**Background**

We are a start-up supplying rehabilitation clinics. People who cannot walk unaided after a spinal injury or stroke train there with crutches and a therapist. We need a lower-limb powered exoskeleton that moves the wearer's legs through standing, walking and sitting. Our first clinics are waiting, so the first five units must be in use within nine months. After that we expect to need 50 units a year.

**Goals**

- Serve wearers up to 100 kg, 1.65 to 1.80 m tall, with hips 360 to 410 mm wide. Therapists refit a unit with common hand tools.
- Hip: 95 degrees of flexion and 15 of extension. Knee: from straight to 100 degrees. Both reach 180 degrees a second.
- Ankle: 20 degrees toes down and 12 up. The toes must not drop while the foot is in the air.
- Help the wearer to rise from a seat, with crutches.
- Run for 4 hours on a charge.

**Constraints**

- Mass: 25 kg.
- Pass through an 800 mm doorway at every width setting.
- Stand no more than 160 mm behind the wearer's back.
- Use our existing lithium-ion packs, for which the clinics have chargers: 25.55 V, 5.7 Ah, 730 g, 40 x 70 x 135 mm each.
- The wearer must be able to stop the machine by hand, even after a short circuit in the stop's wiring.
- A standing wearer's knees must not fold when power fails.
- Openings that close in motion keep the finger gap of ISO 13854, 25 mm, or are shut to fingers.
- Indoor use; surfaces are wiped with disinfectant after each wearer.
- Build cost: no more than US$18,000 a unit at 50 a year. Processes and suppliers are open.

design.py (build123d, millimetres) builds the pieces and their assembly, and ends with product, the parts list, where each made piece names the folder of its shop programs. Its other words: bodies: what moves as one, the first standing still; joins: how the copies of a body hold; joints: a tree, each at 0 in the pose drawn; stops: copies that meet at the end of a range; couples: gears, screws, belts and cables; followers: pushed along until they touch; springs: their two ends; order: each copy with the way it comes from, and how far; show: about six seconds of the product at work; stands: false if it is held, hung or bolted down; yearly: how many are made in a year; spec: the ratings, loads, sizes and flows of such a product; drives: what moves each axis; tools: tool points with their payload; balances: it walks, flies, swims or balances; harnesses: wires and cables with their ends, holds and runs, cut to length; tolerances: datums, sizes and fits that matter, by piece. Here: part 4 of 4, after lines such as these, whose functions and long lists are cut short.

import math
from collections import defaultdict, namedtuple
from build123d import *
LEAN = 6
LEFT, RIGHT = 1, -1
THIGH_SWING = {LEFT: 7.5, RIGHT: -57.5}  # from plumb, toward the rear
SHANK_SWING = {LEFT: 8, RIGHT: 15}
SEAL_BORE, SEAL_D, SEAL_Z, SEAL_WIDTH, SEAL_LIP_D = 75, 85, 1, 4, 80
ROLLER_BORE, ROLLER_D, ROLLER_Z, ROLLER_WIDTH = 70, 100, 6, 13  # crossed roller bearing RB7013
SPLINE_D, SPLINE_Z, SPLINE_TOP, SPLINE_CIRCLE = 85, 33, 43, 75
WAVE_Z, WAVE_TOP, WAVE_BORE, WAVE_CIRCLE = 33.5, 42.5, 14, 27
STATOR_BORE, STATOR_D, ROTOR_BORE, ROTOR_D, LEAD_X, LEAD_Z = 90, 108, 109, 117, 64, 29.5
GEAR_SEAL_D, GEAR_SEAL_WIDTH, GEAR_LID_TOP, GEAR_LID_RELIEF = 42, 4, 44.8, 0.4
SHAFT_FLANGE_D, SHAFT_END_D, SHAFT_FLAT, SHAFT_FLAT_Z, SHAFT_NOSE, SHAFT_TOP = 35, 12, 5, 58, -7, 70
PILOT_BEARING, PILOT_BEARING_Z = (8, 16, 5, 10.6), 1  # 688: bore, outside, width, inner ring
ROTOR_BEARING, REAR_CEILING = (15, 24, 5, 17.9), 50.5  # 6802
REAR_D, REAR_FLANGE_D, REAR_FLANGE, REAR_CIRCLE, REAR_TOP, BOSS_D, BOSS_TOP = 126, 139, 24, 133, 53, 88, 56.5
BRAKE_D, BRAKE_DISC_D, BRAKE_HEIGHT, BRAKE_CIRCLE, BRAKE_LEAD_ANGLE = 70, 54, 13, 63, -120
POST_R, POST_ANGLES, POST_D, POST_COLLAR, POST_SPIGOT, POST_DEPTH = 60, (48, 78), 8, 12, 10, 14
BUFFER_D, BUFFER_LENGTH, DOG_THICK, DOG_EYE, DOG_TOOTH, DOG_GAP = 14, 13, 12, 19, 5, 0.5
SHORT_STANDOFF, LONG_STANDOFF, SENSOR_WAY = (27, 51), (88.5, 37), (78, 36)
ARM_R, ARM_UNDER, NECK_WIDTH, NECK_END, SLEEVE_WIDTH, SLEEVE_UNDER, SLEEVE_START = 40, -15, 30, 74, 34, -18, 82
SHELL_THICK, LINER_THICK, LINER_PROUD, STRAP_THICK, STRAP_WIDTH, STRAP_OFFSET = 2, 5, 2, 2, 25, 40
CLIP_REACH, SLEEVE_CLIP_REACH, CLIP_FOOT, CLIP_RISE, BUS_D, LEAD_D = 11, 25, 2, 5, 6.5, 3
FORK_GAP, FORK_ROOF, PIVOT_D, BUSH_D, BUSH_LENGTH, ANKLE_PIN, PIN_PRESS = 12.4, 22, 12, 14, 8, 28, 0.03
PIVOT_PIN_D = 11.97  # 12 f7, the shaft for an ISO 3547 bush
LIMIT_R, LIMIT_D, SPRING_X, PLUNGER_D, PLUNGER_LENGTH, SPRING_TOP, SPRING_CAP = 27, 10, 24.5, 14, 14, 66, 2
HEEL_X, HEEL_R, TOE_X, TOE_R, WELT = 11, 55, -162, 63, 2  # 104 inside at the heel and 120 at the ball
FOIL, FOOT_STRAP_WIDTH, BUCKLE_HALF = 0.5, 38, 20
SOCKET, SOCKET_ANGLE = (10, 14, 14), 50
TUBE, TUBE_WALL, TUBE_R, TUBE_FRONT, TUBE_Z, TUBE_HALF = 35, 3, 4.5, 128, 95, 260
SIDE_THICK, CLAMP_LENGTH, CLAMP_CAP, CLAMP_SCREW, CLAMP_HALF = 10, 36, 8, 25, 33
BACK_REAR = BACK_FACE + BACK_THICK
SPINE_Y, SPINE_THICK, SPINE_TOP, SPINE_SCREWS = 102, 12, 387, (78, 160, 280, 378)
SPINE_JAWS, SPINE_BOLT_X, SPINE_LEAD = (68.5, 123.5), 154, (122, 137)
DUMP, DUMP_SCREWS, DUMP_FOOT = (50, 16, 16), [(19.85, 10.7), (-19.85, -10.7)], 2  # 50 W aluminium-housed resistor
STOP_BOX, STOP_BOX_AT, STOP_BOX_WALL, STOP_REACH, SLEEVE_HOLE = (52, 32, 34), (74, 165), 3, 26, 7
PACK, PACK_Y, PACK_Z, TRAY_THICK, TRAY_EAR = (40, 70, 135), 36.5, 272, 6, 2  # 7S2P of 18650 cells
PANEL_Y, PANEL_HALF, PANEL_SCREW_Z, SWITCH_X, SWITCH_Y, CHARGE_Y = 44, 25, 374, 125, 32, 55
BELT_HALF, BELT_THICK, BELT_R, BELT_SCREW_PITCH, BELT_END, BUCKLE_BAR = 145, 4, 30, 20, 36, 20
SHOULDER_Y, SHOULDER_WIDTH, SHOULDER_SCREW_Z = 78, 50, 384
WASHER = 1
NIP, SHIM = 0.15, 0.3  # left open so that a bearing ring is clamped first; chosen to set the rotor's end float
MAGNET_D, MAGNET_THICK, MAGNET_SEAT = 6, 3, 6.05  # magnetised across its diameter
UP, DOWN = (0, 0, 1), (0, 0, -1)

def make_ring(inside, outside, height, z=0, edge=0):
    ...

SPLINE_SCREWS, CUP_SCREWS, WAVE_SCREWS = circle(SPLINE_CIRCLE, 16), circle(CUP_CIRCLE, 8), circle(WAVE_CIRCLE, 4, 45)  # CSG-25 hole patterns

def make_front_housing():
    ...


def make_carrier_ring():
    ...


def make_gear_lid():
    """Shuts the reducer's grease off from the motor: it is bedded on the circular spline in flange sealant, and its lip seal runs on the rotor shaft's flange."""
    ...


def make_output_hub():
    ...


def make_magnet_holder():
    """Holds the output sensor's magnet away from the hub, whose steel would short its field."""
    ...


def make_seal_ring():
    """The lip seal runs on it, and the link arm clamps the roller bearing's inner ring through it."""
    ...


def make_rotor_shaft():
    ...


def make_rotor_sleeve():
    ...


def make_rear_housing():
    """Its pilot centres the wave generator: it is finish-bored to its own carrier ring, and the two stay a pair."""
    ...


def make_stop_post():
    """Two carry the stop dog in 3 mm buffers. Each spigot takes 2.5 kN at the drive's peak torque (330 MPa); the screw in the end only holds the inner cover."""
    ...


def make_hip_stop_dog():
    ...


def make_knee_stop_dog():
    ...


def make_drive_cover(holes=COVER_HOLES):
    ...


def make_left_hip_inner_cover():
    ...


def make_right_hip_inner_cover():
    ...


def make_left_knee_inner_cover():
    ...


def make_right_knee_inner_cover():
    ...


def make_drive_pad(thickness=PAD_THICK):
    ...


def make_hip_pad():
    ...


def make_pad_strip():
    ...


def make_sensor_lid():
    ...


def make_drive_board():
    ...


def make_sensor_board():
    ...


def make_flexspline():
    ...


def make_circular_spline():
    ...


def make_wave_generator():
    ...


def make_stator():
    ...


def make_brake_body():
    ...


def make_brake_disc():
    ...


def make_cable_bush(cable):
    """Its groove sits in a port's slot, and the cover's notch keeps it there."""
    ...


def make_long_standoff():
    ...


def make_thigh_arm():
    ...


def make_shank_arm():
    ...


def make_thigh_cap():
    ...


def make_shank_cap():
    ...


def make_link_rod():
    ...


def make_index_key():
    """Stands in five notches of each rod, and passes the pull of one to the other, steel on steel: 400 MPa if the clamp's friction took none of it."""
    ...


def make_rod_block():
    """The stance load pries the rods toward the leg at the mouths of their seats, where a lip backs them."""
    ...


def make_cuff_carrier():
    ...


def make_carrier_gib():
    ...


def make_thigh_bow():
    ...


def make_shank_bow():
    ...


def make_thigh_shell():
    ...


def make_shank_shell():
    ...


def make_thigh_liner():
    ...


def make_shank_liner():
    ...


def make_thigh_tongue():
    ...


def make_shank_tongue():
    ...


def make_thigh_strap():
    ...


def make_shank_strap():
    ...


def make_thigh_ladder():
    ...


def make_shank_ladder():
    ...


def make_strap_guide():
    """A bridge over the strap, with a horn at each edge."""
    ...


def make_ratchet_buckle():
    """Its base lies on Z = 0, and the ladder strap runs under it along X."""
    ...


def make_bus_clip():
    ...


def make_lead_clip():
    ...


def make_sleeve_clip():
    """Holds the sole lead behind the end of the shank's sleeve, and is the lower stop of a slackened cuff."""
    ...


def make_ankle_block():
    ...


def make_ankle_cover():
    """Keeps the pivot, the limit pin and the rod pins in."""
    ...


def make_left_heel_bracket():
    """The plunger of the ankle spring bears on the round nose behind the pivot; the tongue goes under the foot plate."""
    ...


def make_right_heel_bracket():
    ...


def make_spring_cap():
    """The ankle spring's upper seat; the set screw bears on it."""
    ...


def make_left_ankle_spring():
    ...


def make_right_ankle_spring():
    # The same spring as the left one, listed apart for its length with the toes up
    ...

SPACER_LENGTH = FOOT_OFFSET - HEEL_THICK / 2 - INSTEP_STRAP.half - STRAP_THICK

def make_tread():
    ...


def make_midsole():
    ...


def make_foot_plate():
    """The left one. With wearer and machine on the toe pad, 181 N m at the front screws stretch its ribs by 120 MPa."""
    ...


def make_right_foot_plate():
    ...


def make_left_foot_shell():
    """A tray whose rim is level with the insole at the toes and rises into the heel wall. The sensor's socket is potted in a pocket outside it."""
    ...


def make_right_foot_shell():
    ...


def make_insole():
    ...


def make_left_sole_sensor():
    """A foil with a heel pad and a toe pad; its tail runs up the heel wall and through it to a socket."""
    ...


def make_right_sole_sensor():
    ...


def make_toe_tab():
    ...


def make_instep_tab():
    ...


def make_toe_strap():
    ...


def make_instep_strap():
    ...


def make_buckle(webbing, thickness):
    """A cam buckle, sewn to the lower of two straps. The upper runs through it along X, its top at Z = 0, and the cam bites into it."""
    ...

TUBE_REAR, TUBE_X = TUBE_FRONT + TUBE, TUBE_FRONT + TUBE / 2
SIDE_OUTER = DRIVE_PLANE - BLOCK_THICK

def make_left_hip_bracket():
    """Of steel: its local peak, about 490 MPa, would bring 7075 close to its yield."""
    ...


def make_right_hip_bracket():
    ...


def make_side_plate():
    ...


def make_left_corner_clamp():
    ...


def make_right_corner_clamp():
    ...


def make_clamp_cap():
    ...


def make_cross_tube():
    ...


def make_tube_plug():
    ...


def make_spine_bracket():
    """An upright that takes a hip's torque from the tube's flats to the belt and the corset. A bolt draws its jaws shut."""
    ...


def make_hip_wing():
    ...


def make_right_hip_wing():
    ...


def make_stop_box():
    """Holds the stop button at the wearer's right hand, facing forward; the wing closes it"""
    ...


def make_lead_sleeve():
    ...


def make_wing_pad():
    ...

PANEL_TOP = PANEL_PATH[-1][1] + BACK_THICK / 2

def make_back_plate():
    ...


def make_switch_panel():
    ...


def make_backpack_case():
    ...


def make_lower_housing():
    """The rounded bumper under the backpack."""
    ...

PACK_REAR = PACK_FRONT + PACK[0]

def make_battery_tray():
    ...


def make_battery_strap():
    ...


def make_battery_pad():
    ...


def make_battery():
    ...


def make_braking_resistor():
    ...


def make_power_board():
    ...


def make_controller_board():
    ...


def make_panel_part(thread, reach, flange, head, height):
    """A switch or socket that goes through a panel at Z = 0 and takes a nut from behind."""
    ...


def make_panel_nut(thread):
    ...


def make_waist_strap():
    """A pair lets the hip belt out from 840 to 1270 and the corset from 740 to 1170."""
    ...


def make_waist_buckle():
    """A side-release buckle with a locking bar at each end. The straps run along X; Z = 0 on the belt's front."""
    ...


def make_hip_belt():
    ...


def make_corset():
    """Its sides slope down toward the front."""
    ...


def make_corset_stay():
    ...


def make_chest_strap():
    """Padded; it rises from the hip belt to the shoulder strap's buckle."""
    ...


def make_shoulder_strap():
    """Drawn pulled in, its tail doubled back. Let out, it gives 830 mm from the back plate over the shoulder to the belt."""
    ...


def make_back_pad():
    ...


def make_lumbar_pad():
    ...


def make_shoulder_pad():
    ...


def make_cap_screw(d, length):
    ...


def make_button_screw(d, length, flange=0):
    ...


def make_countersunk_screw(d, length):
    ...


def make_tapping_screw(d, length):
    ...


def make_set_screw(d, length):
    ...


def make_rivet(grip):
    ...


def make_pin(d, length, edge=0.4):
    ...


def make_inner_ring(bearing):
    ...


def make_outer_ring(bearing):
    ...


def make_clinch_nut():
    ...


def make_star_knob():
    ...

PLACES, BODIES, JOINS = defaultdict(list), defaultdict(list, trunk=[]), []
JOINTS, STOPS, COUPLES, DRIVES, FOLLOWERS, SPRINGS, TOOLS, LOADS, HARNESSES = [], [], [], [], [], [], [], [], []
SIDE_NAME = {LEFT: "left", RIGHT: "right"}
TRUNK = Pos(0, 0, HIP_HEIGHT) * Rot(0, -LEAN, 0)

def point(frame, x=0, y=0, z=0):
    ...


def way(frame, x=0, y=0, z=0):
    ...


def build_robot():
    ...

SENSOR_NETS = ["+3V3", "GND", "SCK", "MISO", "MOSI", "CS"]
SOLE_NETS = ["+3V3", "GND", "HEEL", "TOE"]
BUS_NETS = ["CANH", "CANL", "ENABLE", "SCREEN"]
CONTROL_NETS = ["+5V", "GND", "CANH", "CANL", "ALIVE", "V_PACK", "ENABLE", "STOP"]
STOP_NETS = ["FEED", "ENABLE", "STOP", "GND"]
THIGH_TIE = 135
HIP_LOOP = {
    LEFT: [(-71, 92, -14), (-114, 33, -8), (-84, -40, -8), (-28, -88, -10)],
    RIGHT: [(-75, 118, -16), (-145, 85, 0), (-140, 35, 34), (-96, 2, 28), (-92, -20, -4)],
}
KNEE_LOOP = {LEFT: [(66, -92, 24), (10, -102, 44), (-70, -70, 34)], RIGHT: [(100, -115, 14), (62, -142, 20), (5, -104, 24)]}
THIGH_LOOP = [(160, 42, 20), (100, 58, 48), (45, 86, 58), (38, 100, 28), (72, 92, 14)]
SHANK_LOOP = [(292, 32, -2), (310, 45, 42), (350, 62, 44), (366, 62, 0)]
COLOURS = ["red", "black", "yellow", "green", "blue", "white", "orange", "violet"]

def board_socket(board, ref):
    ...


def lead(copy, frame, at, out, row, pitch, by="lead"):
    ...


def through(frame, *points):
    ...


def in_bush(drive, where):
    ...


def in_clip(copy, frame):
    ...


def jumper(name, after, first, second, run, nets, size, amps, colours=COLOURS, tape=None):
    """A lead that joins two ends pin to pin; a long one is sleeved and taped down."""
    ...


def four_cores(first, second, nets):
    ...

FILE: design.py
def bus(name, after, first, second, supply, holds, runs):
    """Power, CAN and the enable line between two boards, each given with the number of its power socket."""
    ends = {
        f"{kind} {end}": board_socket(board, f"J{number + skip}")
        for end, (board, number) in (("a", first), ("b", second)) for kind, skip in (("power", 0), ("data", 2))
    }
    rail, size, amps = supply
    wires = [[net, f"power a.{pin}", f"power b.{pin}", f"{size} {colour}", amps] for pin, net, colour in ((1, "GND", "black"), (2, rail, "brown"))]
    cores = [[net, str(pin), str(pin), colour, 0.05] for pin, (net, colour) in enumerate(zip(BUS_NETS, COLOURS[2:]), 1)]
    data = {"kind": "2x2x0.08 screened robot cable", "d": LEAD_D, "from": "data a", "to": "data b", "cores": cores}
    HARNESSES.append({"name": name, "after": after, "ends": ends, "holds": holds, "runs": runs, "wires": wires, "cables": [data]})


def wire_drive(drive):
    name, frame, board, side = drive.name, drive.frame, drive.board, drive.side
    tail, across = (1, 0, 0), (0, 1, 0)
    jumper(f"{name} motor", board, lead(drive.stator, frame, (LEAD_X, 0, LEAD_Z), tail, across, 3.5), board_socket(board, "J5"), [17], "UVW", "AWG18 silicone", 10, COLOURS[2:])
    jumper(f"{name} thermistor", board, lead(drive.stator, frame, (LEAD_X, 8.5 * side, LEAD_Z), tail, across, 1), board_socket(board, "J6"),
           [40, *through(frame, (78, 8 * side, 32), (82, 2 * side, 42))], ["TEMP", "GND"], "AWG28 PTFE", 0.001)
    jumper(f"{name} rotor sensor", board, board_socket(drive.sensors[0], "J1"), board_socket(board, "J9"),
           [65, *through(frame, (-25, 53, 68), (-12, 54, 66), (6, 44, 64))], SENSOR_NETS[:-1] + ["CS>CS1"], "AWG28 PTFE", 0.02)
    x, y = SENSOR_WAY[0], -side * SENSOR_WAY[1]
    jumper(f"{name} output sensor", drive.sensors[1], board_socket(drive.sensors[1], "J1"), {**board_socket(board, "J7"), "after": board},
           [145, *through(frame, (60, -4 * side, -17), (73, -26 * side, -17), (x, y, -9), (x, y, 12), (88, -12 * side, 27), (90, 4, 36))], SENSOR_NETS[:-1] + ["CS>CS2"], "AWG28 PTFE", 0.02)
    coil = lead(drive.brake, frame * Rot(0, 0, BRAKE_LEAD_ANGLE), (BRAKE_D / 2, 0, BOSS_TOP + 9), tail, across, 1.5)
    jumper(f"{name} brake", board, coil, board_socket(board, "J10"), [62, *through(frame, (-19, -43, 65), (-4, -47, 64))], ["COIL", "BRAKE"], "AWG26 silicone", 0.5)

def wire_leg(leg, side, back_clip, after):
    name, hip, knee = SIDE_NAME[side], leg.hip, leg.knee
    near, far = (1, 2)[::side]
    handed = lambda frame, *points: through(frame, *[(x, side * y, z) for x, y, z in points])
    from_flank = lambda hold, drive, end: [[hold, 50, *handed(drive.frame, (74, 38, 17)), f"power {end}"], [hold, 60, *handed(drive.frame, (76, 41, 21), (84, 28, 34)), f"data {end}"]]
    bus(f"{name} hip bus", after, ("Power board-1", near + 2), (hip.board, far), (f"LEG{near}>VM", "AWG12 PTFE", 20), {"clip": in_clip(*back_clip), "hip": in_bush(hip, 0)}, [
        ["power a", 115, *handed(TRUNK, (150, -61, 142), (126, -61, 122), (116, -61, 105)), "clip"],
        ["data a", 108, *handed(TRUNK, (146, -48, 126), (128, -55, 100)), "clip"],
        {"via": ["clip", 280, *handed(TRUNK, (114, -72, 25), (120, -125, 0), (146, -200, -4), (138, -239, -1)), "hip"], "cover": "braid"},
        ["hip", 52, *handed(hip.frame, (83, -4, 15), (77, -17, 23)), "power b"],
        ["hip", 60, *handed(hip.frame, (85, -7, 18), (85, -21, 31)), "data b"],
    ])
    tie = {"tie": hip.arm, "at": point(hip.link, THIGH_TIE, -side * (SLEEVE_WIDTH + BUS_D) / 2, -11), "along": way(hip.link, 1)}
    holds = {"hip": in_bush(hip, side), "wing": in_clip(*leg.wing_clip), "tie": tie, "clip": in_clip(*leg.thigh_clip), "knee": in_bush(knee, side)}
    bus(f"{name} knee bus", after, (hip.board, near), (knee.board, near), ("VM", "AWG12 PTFE", 20), holds, [
        *from_flank("hip", hip, "a"),
        {"via": ["hip", 125, *handed(hip.frame, (82, 94, 16), (58, 120, 0)), "wing", 370, *handed(hip.frame, *HIP_LOOP[side]), "tie",
                 96, "clip", 300, *handed(knee.frame, *THIGH_LOOP), "knee"], "cover": "braid"},
        *from_flank("knee", knee, "b"),
    ])
    sensor, heel = leg.sole
    HARNESSES.append({
        "name": f"{name} sole lead", "after": after,
        "ends": {"knee": board_socket(knee.board, "J8"), "heel": {"on": sensor, "by": "M5 4", "at": point(heel, HEEL_R + SOCKET[0] / 2), "out": UP}},
        "holds": {"bush": in_bush(knee, -side), "clip": in_clip(*leg.shank_clip), "sleeve": in_clip(*leg.sleeve_clip)},
        "runs": [["knee", 80 - 5 * side, *handed(knee.frame, (84, -16, 28), (72, -38, 16)), "bush",
                  335, *handed(knee.frame, *KNEE_LOOP[side]), "clip", 98, "sleeve", 240, *handed(knee.link, *SHANK_LOOP), "heel"]],
        "cables": [four_cores("knee", "heel", SOLE_NETS)],
    })


def wire_backpack(after):
    power, across, poles = lambda ref: board_socket("Power board-1", ref), (0, 1, 0), ("black", "red")
    taped = lambda copy, *at: {"by": "tape", "on": copy, "at": point(TRUNK, *at), "along": way(TRUNK, *DOWN)}
    terminals = lambda copy, y: lead(copy, TRUNK, (SWITCH_X, y, PANEL_TOP - 20), DOWN, (1, 0, 0), 5, "solder")
    for number, y in ((1, -PACK_Y), (2, PACK_Y)):
        pack = lead(f"Battery-{number}", TRUNK, (PACK_REAR, y, PACK_Z - 52), (1, 0, 0), across, 7)
        jumper(f"battery {number}", after, pack, power(f"J{number}"), [75, *through(TRUNK, (172, y, 204))], ["GND", f"PACK{number}"], "AWG12 silicone", 20, poles)
    jumper("power switch", after, terminals("Power switch-1", SWITCH_Y), power("J8"), [140, *through(TRUNK, (132, 55, 356), (124, 88, 330)), "tape", 130, *through(TRUNK, (132, 90, 205))],
           ["LOGIC", "ON"], "AWG26 silicone", 0.3, tape=taped("Back plate-1", BACK_REAR + 1.3, 92, PACK_Z + 8))
    jumper("charger", after, terminals("Charge socket-1", CHARGE_Y), power("J9"), [112, *through(TRUNK, (123, 78, 350)), "tape", 130, *through(TRUNK, (130, 83, 225), (150, 74, 200))],
           ["GND", "CHARGE"], "AWG18 silicone", 5, poles, taped("Back plate-1", BACK_REAR + 2.5, 83, PACK_Z + 8))
    jumper("controller", after, board_socket("Controller board-1", "J1"), power("J10"), [102, *through(TRUNK, (118, -88, 350)), "tape", 126, *through(TRUNK, (125, -86, 215), (134, -76, 190))],
           CONTROL_NETS, "AWG26 silicone", 0.3, tape=taped("Back plate-1", BACK_REAR + 1.9, -88, PACK_Z + 8))
    resistor = lead("Braking resistor-1", TRUNK, (TUBE_REAR + DUMP[2] / 2, -DUMP[0] / 2, TUBE_Z), (0, -1, 0), (1, 0, 0), 5)
    jumper("braking resistor", after, resistor, power("J11"), [105, *through(TRUNK, (172, -40, 108), (168, -28, 132), (155, -16, 138))], ["DUMP", "BLEED"], "AWG16 silicone", 9.5, poles)
    (x, z), y, rearward = STOP_BOX_AT, SIDE_OUTER - SIDE_THICK + STOP_BOX[2] / 2, (1, 0, 0)
    sleeve = lambda number, at, along: {"by": f"Lead sleeve-{number}", "at": point(TRUNK, *at), "along": way(TRUNK, *along)}
    HARNESSES.append({
        "name": "stop button", "after": after,
        "ends": {"button": {**lead("Stop button-1", TRUNK, (x - STOP_BOX[0] / 2 + STOP_REACH, y, z), rearward, UP, 2), "after": "Lead sleeve-2"}, "board": {**power("J7"), "keyed": "label", "fitted_in_place": True}},
        "holds": {"box": sleeve(2, (x + STOP_BOX[0] / 2 - 1.5, y, z), rearward), "spine": sleeve(1, (SPINE_LEAD[0], SPINE_Y + SPINE_THICK / 2 - 1.5, SPINE_LEAD[1]), across)},
        "runs": [
            ["button", 25, "box"],
            {"via": ["box", 185, *through(TRUNK, (130, 223, 167), (157, 192, 168), (134, 147, 146)), "spine"], "cover": "spiral"},
            ["spine", 115, *through(TRUNK, (128, 75, 133), (140, 35, 134)), "board"],
        ],
        "cables": [four_cores("button", "board", STOP_NETS)],
    })


def wire_robot(legs, clips, after):
    wire_backpack(after)
    for side, leg in legs.items():
        wire_drive(leg.hip)
        wire_drive(leg.knee)
        wire_leg(leg, side, clips[side], after)


# ================================================================ pieces
def made(material, finish, *names):
    return {name: {"folder": name.lower().replace(" ", "_"), "material": material, "finish": finish} for name in names}


def bought(name, grams, finish="steel", material="steel", threads=()):
    return {"bought": name, "grams": grams, "finish": finish, "material": material, **({"threads": list(threads)} if threads else {})}


def thread(d, pitch, start, end, at=(0, 0), male=False):
    return {"male": male, "d": d, "pitch": pitch, "from": [*at, start], "to": [*at, end]}


def standard(name):
    kind, size = name.rsplit(" ", 1)
    norm = {"Cap screw": "ISO4762", "Button screw": "ISO7380", "Black screw": "ISO7380", "Countersunk screw": "ISO10642", "Tapping screw": "TAPPING", "Set screw": "ISO4026",
            "Dowel": "ISO2338", "Clinch nut": "CLINCH", "Standoff": "STANDOFF", "Insert": "INSERT", "Rivet": "RIVET"}[kind]
    return {"bought": f"{norm} {size}", **({"finish": "stainless steel"} if kind == "Button screw" else {})}


REDUCER = "strain wave reducer set CSG-25-50-2A, 50:1, 51 N m rated, 127 N m peak"
MOTOR = "frameless outer-rotor motor, bore 90, 24 V 260 W, 1.3 N m rated, 2.8 N m peak, with thermistor"
ROLLER, BRAKE = "crossed roller bearing RB7013, 70 x 100 x 13", "spring-applied brake 24 V 10 W, 2.5 N m"
ANODISED, GLOSS, MATT, CLOTH = "#17181a anodised", "#08080a paint", "#1d1d1f plastic", "#2c2b2a plastic"

PIECES = {
    **made("aluminium 7075-T6", ANODISED, "Front housing", "Rear housing", "Thigh arm", "Shank arm", "Thigh cap", "Shank cap", "Rod block", "Ankle block",
           "Side plate", "Foot plate", "Right foot plate", "Carrier gib", "Left corner clamp", "Right corner clamp", "Clamp cap", "Spine bracket"),
    **made("aluminium 7075-T6", "aluminium", "Carrier ring", "Rotor sleeve", "Hip stop dog", "Knee stop dog"),
    **made("aluminium 7075-T6", "#c98a1e anodised", "Left heel bracket", "Right heel bracket"),
    **made("aluminium 6061-T6", ANODISED, "Cuff carrier", "Thigh bow", "Shank bow", "Cross tube"),
    **made("aluminium 6061-T6", "aluminium", "Magnet holder", "Gear lid"),
    **made("aluminium 5052-H32", ANODISED, "Back plate", "Switch panel", "Battery strap"),
    **made("stainless steel 420", "stainless steel", "Output hub", "Seal ring"),
    **made("stainless steel 303", "stainless steel", "Rotor shaft", "Spring cap"),
    **made("alloy steel 42CrMo4", "blackened steel", "Link rod", "Index key", "Stop post", "Left hip bracket", "Right hip bracket"),  # quenched and tempered to 900 MPa yield
    **made("spring steel", "steel", "Left ankle spring", "Right ankle spring"),
    **made("ABS", "#08080a plastic", "Drive cover"),
    **made("PA12", GLOSS, "Backpack case", "Lower housing"),
    **made("PA12", MATT, "Left hip inner cover", "Right hip inner cover", "Left knee inner cover", "Right knee inner cover"),
    **made("PA12", MATT, "Sensor lid", "Ankle cover", "Battery tray", "Bus clip", "Lead clip", "Sleeve clip", "Stop box"),
    **made("PA12", "#3a3734 plastic", "Left foot shell", "Right foot shell"),
    **made("PA12", "#a8761c plastic", "Strap guide"),
    **made("ABS", MATT, "Thigh shell", "Shank shell", "Hip wing", "Right hip wing"),
    **made("PP", MATT, "Thigh tongue", "Shank tongue"),
    **made("foam", MATT, "Pad strip", "Thigh liner", "Shank liner", "Midsole", "Wing pad", "Shoulder pad", "Battery pad"),
    **made("foam", "#5e5852 plastic", "Drive pad", "Hip pad"),
    **made("foam", "#45423e plastic", "Insole", "Back pad", "Lumbar pad"),
    **made("fabric", CLOTH, "Thigh strap", "Shank strap", "Toe strap", "Toe tab", "Instep strap", "Instep tab", "Hip belt", "Corset", "Waist strap", "Chest strap", "Shoulder strap"),
    **made("fabric", "#5e5852 plastic", "Corset stay"),
    **made("rubber", "black rubber", "Tread"),
    **made("FR4", "green plastic", "Drive board", "Sensor board", "Power board", "Controller board"),
    "Flexspline": bought(REDUCER, 70),
    "Circular spline": bought(REDUCER, 190),
    "Wave generator": bought(REDUCER, 160, threads=[thread(3, 0.5, WAVE_TOP, WAVE_Z, at) for at in WAVE_SCREWS]),
    "Stator": bought(MOTOR, 250, "copper"),
    "Rotor": bought(MOTOR, 110),
    "Roller bearing outer ring": bought(ROLLER, 200),
    "Roller bearing inner ring": bought(ROLLER, 150),
    "Brake body": bought(BRAKE, 235),
    "Brake disc": bought(BRAKE, 30),
    "Pilot bearing outer ring": {"bought": "BEARING 688"},
    "Pilot bearing inner ring": {"bought": "BEARING 688"},
    "Rotor bearing outer ring": {"bought": "BEARING 6802"},
    "Rotor bearing inner ring": {"bought": "BEARING 6802"},
    "Sensor magnet": {"bought": "MAGNET 6x3"},
    "Ankle plunger": bought("hardened bearing roller DIN 5402 14 x 14", 17),
    "Ankle pin": bought("hardened and ground dowel pin 12 f7 x 28", 25),
    "Limit pin": bought("hardened and ground dowel pin ISO 8734 10 x 28", 17),
    "Lip seal": bought("shaft seal 75 x 85 x 4", 9, "black rubber", "rubber NBR"),
    "Gear seal": bought("shaft seal 35 x 42 x 4, single lip without spring", 3, "black rubber", "rubber NBR"),
    "Ankle bush": bought("steel-backed PTFE plain bearing ISO 3547 12 x 14 x 8, 250 MPa static", 2.3),
    "Heel spacer": bought("spacer 5.3 x 10 x 15", 2.3, ANODISED, "aluminium"),
    "Long standoff": bought("hexagon standoff M3 x 50, male and female", 4, "aluminium", "aluminium", [thread(3, 0.5, 0, -6, male=True), thread(3, 0.5, 50, 42)]),
    "Bus bush": bought("split strain relief grommet for a 10 mm hole and a 6 mm cable", 1, "black rubber", "rubber"),
    "Lead bush": bought("split strain relief grommet for a 10 mm hole and a 3 mm cable", 1, "black rubber", "rubber"),
    "Port plug": bought("vented blind grommet for a 10 mm hole", 1, "black rubber", "rubber"),
    "Tube plug": bought("end plug for square tube 35 x 3", 6, MATT, "LDPE"),
    "Ratchet buckle": bought("ratchet buckle for a 22 mm ladder strap", 28, MATT, "PA6"),
    "Thigh ladder": bought("toothed ladder strap 22 x 320 for the ratchet buckle", 16, MATT, "PA6"),  # teeth not drawn
    "Shank ladder": bought("toothed ladder strap 22 x 300 for the ratchet buckle", 15, MATT, "PA6"),  # teeth not drawn
    "Shim ring": bought("shim ring 21 x 24, 0.1 to 0.5 thick", 0.2),
    "Stop buffer": bought("polyurethane buffer bush 8 x 14 x 13, 90 Shore A", 1.6, "black rubber", "rubber"),
    "Wide washer M4": bought("washer ISO 7093 4.3 x 12 x 1, A2", 0.8, "stainless steel"),
    "Wide washer M5": bought("washer 5.3 x 15 x 1, blackened A2", 1.2, "blackened steel"),
    "Foot buckle": bought("cam buckle for 38 mm webbing", 14, MATT, "PA6"),
    "Belt buckle": bought("cam buckle for 50 mm webbing", 19, MATT, "PA6"),
    "Waist buckle": bought("side-release buckle for 50 mm webbing, adjustable at both ends", 28, MATT, "acetal (POM)"),  # its halves are drawn as one
    "Star knob M6": bought("star knob DIN 6336 32 x M6, aluminium", 18, "aluminium", "aluminium", [thread(6, 1, 0, 14)]),
    "Lead sleeve": bought("split strain relief sleeve for a 7 mm hole and a 3 mm cable", 0.4, "black rubber", "rubber"),
    "Braking resistor": bought("braking resistor 3.3 ohm 50 W, 250 W for 5 s, aluminium housed, with leads and thermal cut-out", 35, "aluminium", "aluminium"),
    **{f"{name.capitalize()} sole sensor": bought(f"force-sensing sole foil, {name}, with heel and toe pads and an M5 socket, 3.3 V", 8, MATT, "PET") for name in SIDE_NAME.values()},
    "Battery": bought("lithium-ion battery pack 25.55 V 5.7 Ah 25 A, with protection board and thermistor", 730, "blue plastic", "ABS"),
    "Power switch": bought("latching push switch, 12 mm, 36 V 2 A", 12, "stainless steel", threads=[thread(12, 0.75, 0, -12, male=True)]),
    "Charge socket": bought("push-pull charge socket, 2 poles, 12 mm, 30 V 10 A", 12, "blackened steel", threads=[thread(12, 0.75, 0, -12, male=True)]),
    "Stop button": bought("emergency stop button, 16 mm, latching, two positive-opening normally closed contacts, 36 V 3 A, with four-core lead", 22, "red plastic", "PA6", [thread(16, 1, 0, -12, male=True)]),
    "Panel nut M12": bought("panel nut M12 x 0.75", 2, threads=[thread(12, 0.75, 0, 3)]),
    "Panel nut M16": bought("panel nut M16 x 1", 3, threads=[thread(16, 1, 0, 3)]),
    **{f"Flange screw M6x{length}": bought(f"flanged button head screw ISO 7380-2 M6 x {length}, 10.9", 6, "zinc steel", threads=[thread(6, 1, 0, -length, male=True)]) for length in (18, 25)},
}
ORDER = build_robot()
PIECES.update({name: standard(name) for name in PLACES if name not in PIECES})


def gait(left, right, seconds):
    move = {}
    for side, (hip, knee, ankle) in ((LEFT, left), (RIGHT, right)):
        posed = LEAN - THIGH_SWING[side], SHANK_SWING[side] - THIGH_SWING[side], SHANK_SWING[side]
        move.update({f"{SIDE_NAME[side]} {joint}": angle - now for joint, angle, now in zip(("hip", "knee", "ankle"), (hip, knee, ankle), posed)})
    return {"move": move, "seconds": seconds}


def copies(piece, part):
    return [place * part for place in PLACES[piece]]


if __name__ == "__main__":
    assembly = Compound(children=[
        *copies("Cross tube", make_cross_tube()),  # Cross tube
        *copies("Spine bracket", make_spine_bracket()),  # Spine bracket
        *copies("Cap screw M6x55", make_cap_screw(6, 55)),  # Cap screw M6x55
        *copies("Lead sleeve", make_lead_sleeve()),  # Lead sleeve
        *copies("Braking resistor", make_braking_resistor()),  # Braking resistor
        *copies("Back plate", make_back_plate()),  # Back plate
        *copies("Clinch nut M4", make_clinch_nut()),  # Clinch nut M4
        *copies("Standoff M3x8", make_ring(3, 4.2, 8)),  # Standoff M3x8
        *copies("Switch panel", make_switch_panel()),  # Switch panel
        *copies("Power switch", make_panel_part(12, 20, 15, 10, 24)),  # Power switch
        *copies("Charge socket", make_panel_part(12, 20, 15, 13, 6)),  # Charge socket
        *copies("Panel nut M12", make_panel_nut(12)),  # Panel nut M12
        *copies("Black screw M4x6", make_button_screw(4, 6)),  # Black screw M4x6
        *copies("Power board", make_power_board()),  # Power board
        *copies("Controller board", make_controller_board()),  # Controller board
        *copies("Button screw M3x6", make_button_screw(3, 6)),  # Button screw M3x6
        *copies("Battery tray", make_battery_tray()),  # Battery tray
        *copies("Battery", make_battery()),  # Battery
        *copies("Battery pad", make_battery_pad()),  # Battery pad
        *copies("Battery strap", make_battery_strap()),  # Battery strap
        *copies("Button screw M4x8", make_button_screw(4, 8)),  # Button screw M4x8
        *copies("Bus clip", make_bus_clip()),  # Bus clip
        *copies("Button screw M5x10", make_button_screw(5, 10)),  # Button screw M5x10
        *copies("Dowel 4x40", make_pin(4, 40)),  # Dowel 4x40
        *copies("Side plate", make_side_plate()),  # Side plate
        *copies("Left corner clamp", make_left_corner_clamp()),  # Left corner clamp
        *copies("Flange screw M6x18", make_button_screw(6, 18, flange=13.6)),  # Flange screw M6x18
        *copies("Dowel 4x12", make_pin(4, 12)),  # Dowel 4x12
        *copies("Hip wing", make_hip_wing()),  # Hip wing
        *copies("Flange screw M6x25", make_button_screw(6, 25, flange=13.6)),  # Flange screw M6x25
        *copies("Star knob M6", make_star_knob()),  # Star knob M6
        *copies("Rivet 4x5", make_rivet(5)),  # Rivet 4x5
        *copies("Wing pad", make_wing_pad()),  # Wing pad
        *copies("Clamp cap", make_clamp_cap()),  # Clamp cap
        *copies("Cap screw M5x16", make_cap_screw(5, 16)),  # Cap screw M5x16
        *copies("Tube plug", make_tube_plug()),  # Tube plug
        *copies("Left hip bracket", make_left_hip_bracket()),  # Left hip bracket
        *copies("Front housing", make_front_housing()),  # Front housing
        *copies("Lip seal", make_ring(SEAL_BORE, SEAL_D + 0.3, SEAL_WIDTH, SEAL_Z, 0.4)),  # Lip seal
        *copies("Roller bearing outer ring", make_ring(85.2, ROLLER_D, ROLLER_WIDTH, ROLLER_Z, 0.6)),  # Roller bearing outer ring
        *copies("Roller bearing inner ring", make_ring(ROLLER_BORE, 85, ROLLER_WIDTH, ROLLER_Z, 0.6)),  # Roller bearing inner ring
        *copies("Output hub", make_output_hub()),  # Output hub
        *copies("Shim ring", make_ring(21, 23.9, SHIM)),  # Shim ring
        *copies("Pilot bearing outer ring", make_outer_ring(PILOT_BEARING)),  # Pilot bearing outer ring
        *copies("Pilot bearing inner ring", make_inner_ring(PILOT_BEARING)),  # Pilot bearing inner ring
        *copies("Flexspline", make_flexspline()),  # Flexspline
        *copies("Cap screw M6x16", make_cap_screw(6, 16)),  # Cap screw M6x16
        *copies("Cap screw M6x20", make_cap_screw(6, 20)),  # Cap screw M6x20
        *copies("Dowel 4x16", make_pin(4, 16)),  # Dowel 4x16
        *copies("Carrier ring", make_carrier_ring()),  # Carrier ring
        *copies("Cap screw M4x20", make_cap_screw(4, 20)),  # Cap screw M4x20
        *copies("Stator", make_stator()),  # Stator
        *copies("Circular spline", make_circular_spline()),  # Circular spline
        *copies("Gear lid", make_gear_lid()),  # Gear lid
        *copies("Gear seal", make_ring(SHAFT_FLANGE_D, GEAR_SEAL_D + 0.2, GEAR_SEAL_WIDTH, SPLINE_TOP, 0.4)),  # Gear seal
        *copies("Black screw M4x20", make_button_screw(4, 20)),  # Black screw M4x20
        *copies("Rotor shaft", make_rotor_shaft()),  # Rotor shaft
        *copies("Wave generator", make_wave_generator()),  # Wave generator
        *copies("Rotor sleeve", make_rotor_sleeve()),  # Rotor sleeve
        *copies("Countersunk screw M3x16", make_countersunk_screw(3, 16)),  # Countersunk screw M3x16
        *copies("Rotor", make_ring(ROTOR_BORE, ROTOR_D, SPLINE_TOP - SPLINE_Z, SPLINE_Z, 0.3)),  # Rotor
        *copies("Sensor magnet", make_pin(MAGNET_D, MAGNET_THICK, 0.2)),  # Sensor magnet
        *copies("Rear housing", make_rear_housing()),  # Rear housing
        *copies("Rotor bearing outer ring", make_outer_ring(ROTOR_BEARING)),  # Rotor bearing outer ring
        *copies("Rotor bearing inner ring", make_inner_ring(ROTOR_BEARING)),  # Rotor bearing inner ring
        *copies("Cap screw M3x10", make_cap_screw(3, 10)),  # Cap screw M3x10
        *copies("Sensor lid", make_sensor_lid()),  # Sensor lid
        *copies("Insert M2x3", make_ring(2, 3, 3, -3)),  # Insert M2x3
        *copies("Sensor board", make_sensor_board()),  # Sensor board
        *copies("Cap screw M2x4", make_cap_screw(2, 4)),  # Cap screw M2x4
        *copies("Cap screw M3x8", make_cap_screw(3, 8)),  # Cap screw M3x8
        *copies("Seal ring", make_seal_ring()),  # Seal ring
        *copies("Magnet holder", make_magnet_holder()),  # Magnet holder
        *copies("Thigh arm", make_thigh_arm()),  # Thigh arm
        *copies("Stop post", make_stop_post()),  # Stop post
        *copies("Stop buffer", make_ring(POST_D, BUFFER_D + 0.2, BUFFER_LENGTH)),  # Stop buffer
        *copies("Hip stop dog", make_hip_stop_dog()),  # Hip stop dog
        *copies("Knee stop dog", make_knee_stop_dog()),  # Knee stop dog
        *copies("Hip pad", make_hip_pad()),  # Hip pad
        *copies("Left hip inner cover", make_left_hip_inner_cover()),  # Left hip inner cover
        *copies("Drive pad", make_drive_pad()),  # Drive pad
        *copies("Pad strip", make_pad_strip()),  # Pad strip
        *copies("Button screw M4x10", make_button_screw(4, 10)),  # Button screw M4x10
        *copies("Button screw M4x16", make_button_screw(4, 16)),  # Button screw M4x16
        *copies("Bus bush", make_cable_bush(BUS_D)),  # Bus bush
        *copies("Port plug", make_cable_bush(1)),  # Port plug
        *copies("Long standoff", make_long_standoff()),  # Long standoff
        *copies("Drive board", make_drive_board()),  # Drive board
        *copies("Button screw M8x25", make_button_screw(8, 25)),  # Button screw M8x25
        *copies("Rod block", make_rod_block()),  # Rod block
        *copies("Link rod", make_link_rod()),  # Link rod
        *copies("Dowel 4x14", make_pin(4, 14)),  # Dowel 4x14
        *copies("Dowel 4x10", make_pin(4, 10)),  # Dowel 4x10
        *copies("Brake body", make_brake_body()),  # Brake body
        *copies("Brake disc", make_brake_disc()),  # Brake disc
        *copies("Shank arm", make_shank_arm()),  # Shank arm
        *copies("Left knee inner cover", make_left_knee_inner_cover()),  # Left knee inner cover
        *copies("Lead bush", make_cable_bush(LEAD_D)),  # Lead bush
        *copies("Thigh cap", make_thigh_cap()),  # Thigh cap
        *copies("Index key", make_index_key()),  # Index key
        *copies("Black screw M4x25", make_button_screw(4, 25)),  # Black screw M4x25
        *copies("Left heel bracket", make_left_heel_bracket()),  # Left heel bracket
        *copies("Foot plate", make_foot_plate()),  # Foot plate
        *copies("Right foot plate", make_right_foot_plate()),  # Right foot plate
        *copies("Countersunk screw M6x20", make_countersunk_screw(6, 20)),  # Countersunk screw M6x20
        *copies("Button screw M5x14", make_button_screw(5, 14)),  # Button screw M5x14
        *copies("Midsole", make_midsole()),  # Midsole
        *copies("Tread", make_tread()),  # Tread
        *copies("Left foot shell", make_left_foot_shell()),  # Left foot shell
        *copies("Left sole sensor", make_left_sole_sensor()),  # Left sole sensor
        *copies("Insole", make_insole()),  # Insole
        *copies("Insert M5x5", make_ring(5, 6, 5, -5)),  # Insert M5x5
        *copies("Toe tab", make_toe_tab()),  # Toe tab
        *copies("Toe strap", make_toe_strap()),  # Toe strap
        *copies("Foot buckle", make_buckle(FOOT_STRAP_WIDTH, 2 * STRAP_THICK)),  # Foot buckle
        *copies("Wide washer M5", make_ring(5.3, 15, WASHER)),  # Wide washer M5
        *copies("Black screw M5x8", make_button_screw(5, 8)),  # Black screw M5x8
        *copies("Instep tab", make_instep_tab()),  # Instep tab
        *copies("Instep strap", make_instep_strap()),  # Instep strap
        *copies("Heel spacer", make_ring(5.3, 10, SPACER_LENGTH)),  # Heel spacer
        *copies("Button screw M5x30", make_button_screw(5, 30)),  # Button screw M5x30
        *copies("Ankle block", make_ankle_block()),  # Ankle block
        *copies("Ankle bush", make_ring(PIVOT_D + 0.06, BUSH_D + 0.04, BUSH_LENGTH, edge=0.2)),  # Ankle bush
        *copies("Dowel 4x20", make_pin(4, 20)),  # Dowel 4x20
        *copies("Ankle cover", make_ankle_cover()),  # Ankle cover
        *copies("Black screw M4x8", make_button_screw(4, 8)),  # Black screw M4x8
        *copies("Ankle pin", make_pin(PIVOT_PIN_D, ANKLE_PIN)),  # Ankle pin
        *copies("Limit pin", make_pin(LIMIT_D, ANKLE_PIN)),  # Limit pin
        *copies("Ankle plunger", make_pin(PLUNGER_D, PLUNGER_LENGTH, 0.5)),  # Ankle plunger
        *copies("Left ankle spring", make_left_ankle_spring()),  # Left ankle spring
        *copies("Spring cap", make_spring_cap()),  # Spring cap
        *copies("Set screw M6x10", make_set_screw(6, 10)),  # Set screw M6x10
        *copies("Shank cap", make_shank_cap()),  # Shank cap
        *copies("Thigh bow", make_thigh_bow()),  # Thigh bow
        *copies("Thigh shell", make_thigh_shell()),  # Thigh shell
        *copies("Rivet 4x10", make_rivet(10)),  # Rivet 4x10
        *copies("Rivet 4x12", make_rivet(12)),  # Rivet 4x12
        *copies("Rivet 4x15", make_rivet(15)),  # Rivet 4x15
        *copies("Ratchet buckle", make_ratchet_buckle()),  # Ratchet buckle
        *copies("Cuff carrier", make_cuff_carrier()),  # Cuff carrier
        *copies("Button screw M4x12", make_button_screw(4, 12)),  # Button screw M4x12
        *copies("Button screw M4x14", make_button_screw(4, 14)),  # Button screw M4x14
        *copies("Thigh tongue", make_thigh_tongue()),  # Thigh tongue
        *copies("Thigh strap", make_thigh_strap()),  # Thigh strap
        *copies("Thigh ladder", make_thigh_ladder()),  # Thigh ladder
        *copies("Strap guide", make_strap_guide()),  # Strap guide
        *copies("Thigh liner", make_thigh_liner()),  # Thigh liner
        *copies("Carrier gib", make_carrier_gib()),  # Carrier gib
        *copies("Shank bow", make_shank_bow()),  # Shank bow
        *copies("Shank shell", make_shank_shell()),  # Shank shell
        *copies("Shank tongue", make_shank_tongue()),  # Shank tongue
        *copies("Shank strap", make_shank_strap()),  # Shank strap
        *copies("Shank ladder", make_shank_ladder()),  # Shank ladder
        *copies("Shank liner", make_shank_liner()),  # Shank liner
        *copies("Lead clip", make_lead_clip()),  # Lead clip
        *copies("Sleeve clip", make_sleeve_clip()),  # Sleeve clip
        *copies("Right corner clamp", make_right_corner_clamp()),  # Right corner clamp
        *copies("Right hip wing", make_right_hip_wing()),  # Right hip wing
        *copies("Stop box", make_stop_box()),  # Stop box
        *copies("Right hip bracket", make_right_hip_bracket()),  # Right hip bracket
        *copies("Right hip inner cover", make_right_hip_inner_cover()),  # Right hip inner cover
        *copies("Right knee inner cover", make_right_knee_inner_cover()),  # Right knee inner cover
        *copies("Right heel bracket", make_right_heel_bracket()),  # Right heel bracket
        *copies("Right foot shell", make_right_foot_shell()),  # Right foot shell
        *copies("Right sole sensor", make_right_sole_sensor()),  # Right sole sensor
        *copies("Right ankle spring", make_right_ankle_spring()),  # Right ankle spring
        *copies("Drive cover", make_drive_cover()),  # Drive cover
        *copies("Black screw M3x8", make_button_screw(3, 8)),  # Black screw M3x8

        *copies("Lower housing", make_lower_housing()),  # Lower housing
        *copies("Stop button", make_panel_part(16, STOP_REACH, 20, 29, 20)),  # Stop button
        *copies("Panel nut M16", make_panel_nut(16)),  # Panel nut M16
        *copies("Backpack case", make_backpack_case()),  # Backpack case
        *copies("Tapping screw 2.9x9.5", make_tapping_screw(2.9, 9.5)),  # Tapping screw 2.9x9.5
        *copies("Hip belt", make_hip_belt()),  # Hip belt
        *copies("Belt buckle", make_buckle(SHOULDER_WIDTH, BELT_THICK + STRAP_THICK)),  # Belt buckle
        *copies("Corset", make_corset()),  # Corset
        *copies("Corset stay", make_corset_stay()),  # Corset stay
        *copies("Waist buckle", make_waist_buckle()),  # Waist buckle
        *copies("Waist strap", make_waist_strap()),  # Waist strap
        *copies("Wide washer M4", make_ring(4.3, 12, WASHER)),  # Wide washer M4
        *copies("Lumbar pad", make_lumbar_pad()),  # Lumbar pad
        *copies("Back pad", make_back_pad()),  # Back pad
        *copies("Chest strap", make_chest_strap()),  # Chest strap
        *copies("Shoulder strap", make_shoulder_strap()),  # Shoulder strap
        *copies("Shoulder pad", make_shoulder_pad()),  # Shoulder pad
    ])

product = {
    "name": "Lower-limb powered exoskeleton",
    "yearly": 50,
    "pieces": PIECES,
    "bodies": BODIES,
    "joins": JOINS,
    "joints": JOINTS,
    "stops": STOPS,
    "couples": COUPLES,
    "followers": FOLLOWERS,
    "springs": SPRINGS,
    "drives": DRIVES,
    "tools": TOOLS,
    "harnesses": HARNESSES,
    "order": ORDER,
    "tolerances": {"together": [["Front housing", "Carrier ring"]]},
    "balances": True,  # it walks; the wearer keeps the balance, on crutches
    "stands": False,  # not held in a hand but worn, and parked seated on a stool
    "show": [
        gait((-12, 6, 15), (32, 8, -4), 1.0),
        gait((20, 66, 10), (18, 24, 12), 0.8),
        gait((32, 8, -4), (-12, 6, 15), 0.8),
        gait((18, 24, 12), (20, 66, 10), 0.8),
        gait((96, 96, 6), (96, 96, 6), 1.5),
        gait((-1.5, 0.5, 8), (63.5, 72.5, 15), 1.5),
    ],
    "spec": {
        "grams": 25000,
        "volts": 25.55,
        "run_hours": 4,
        "loads": LOADS + [{"joint": drive["joint"], "newton_metres": drive["peak"]} for drive in DRIVES],
    },
}
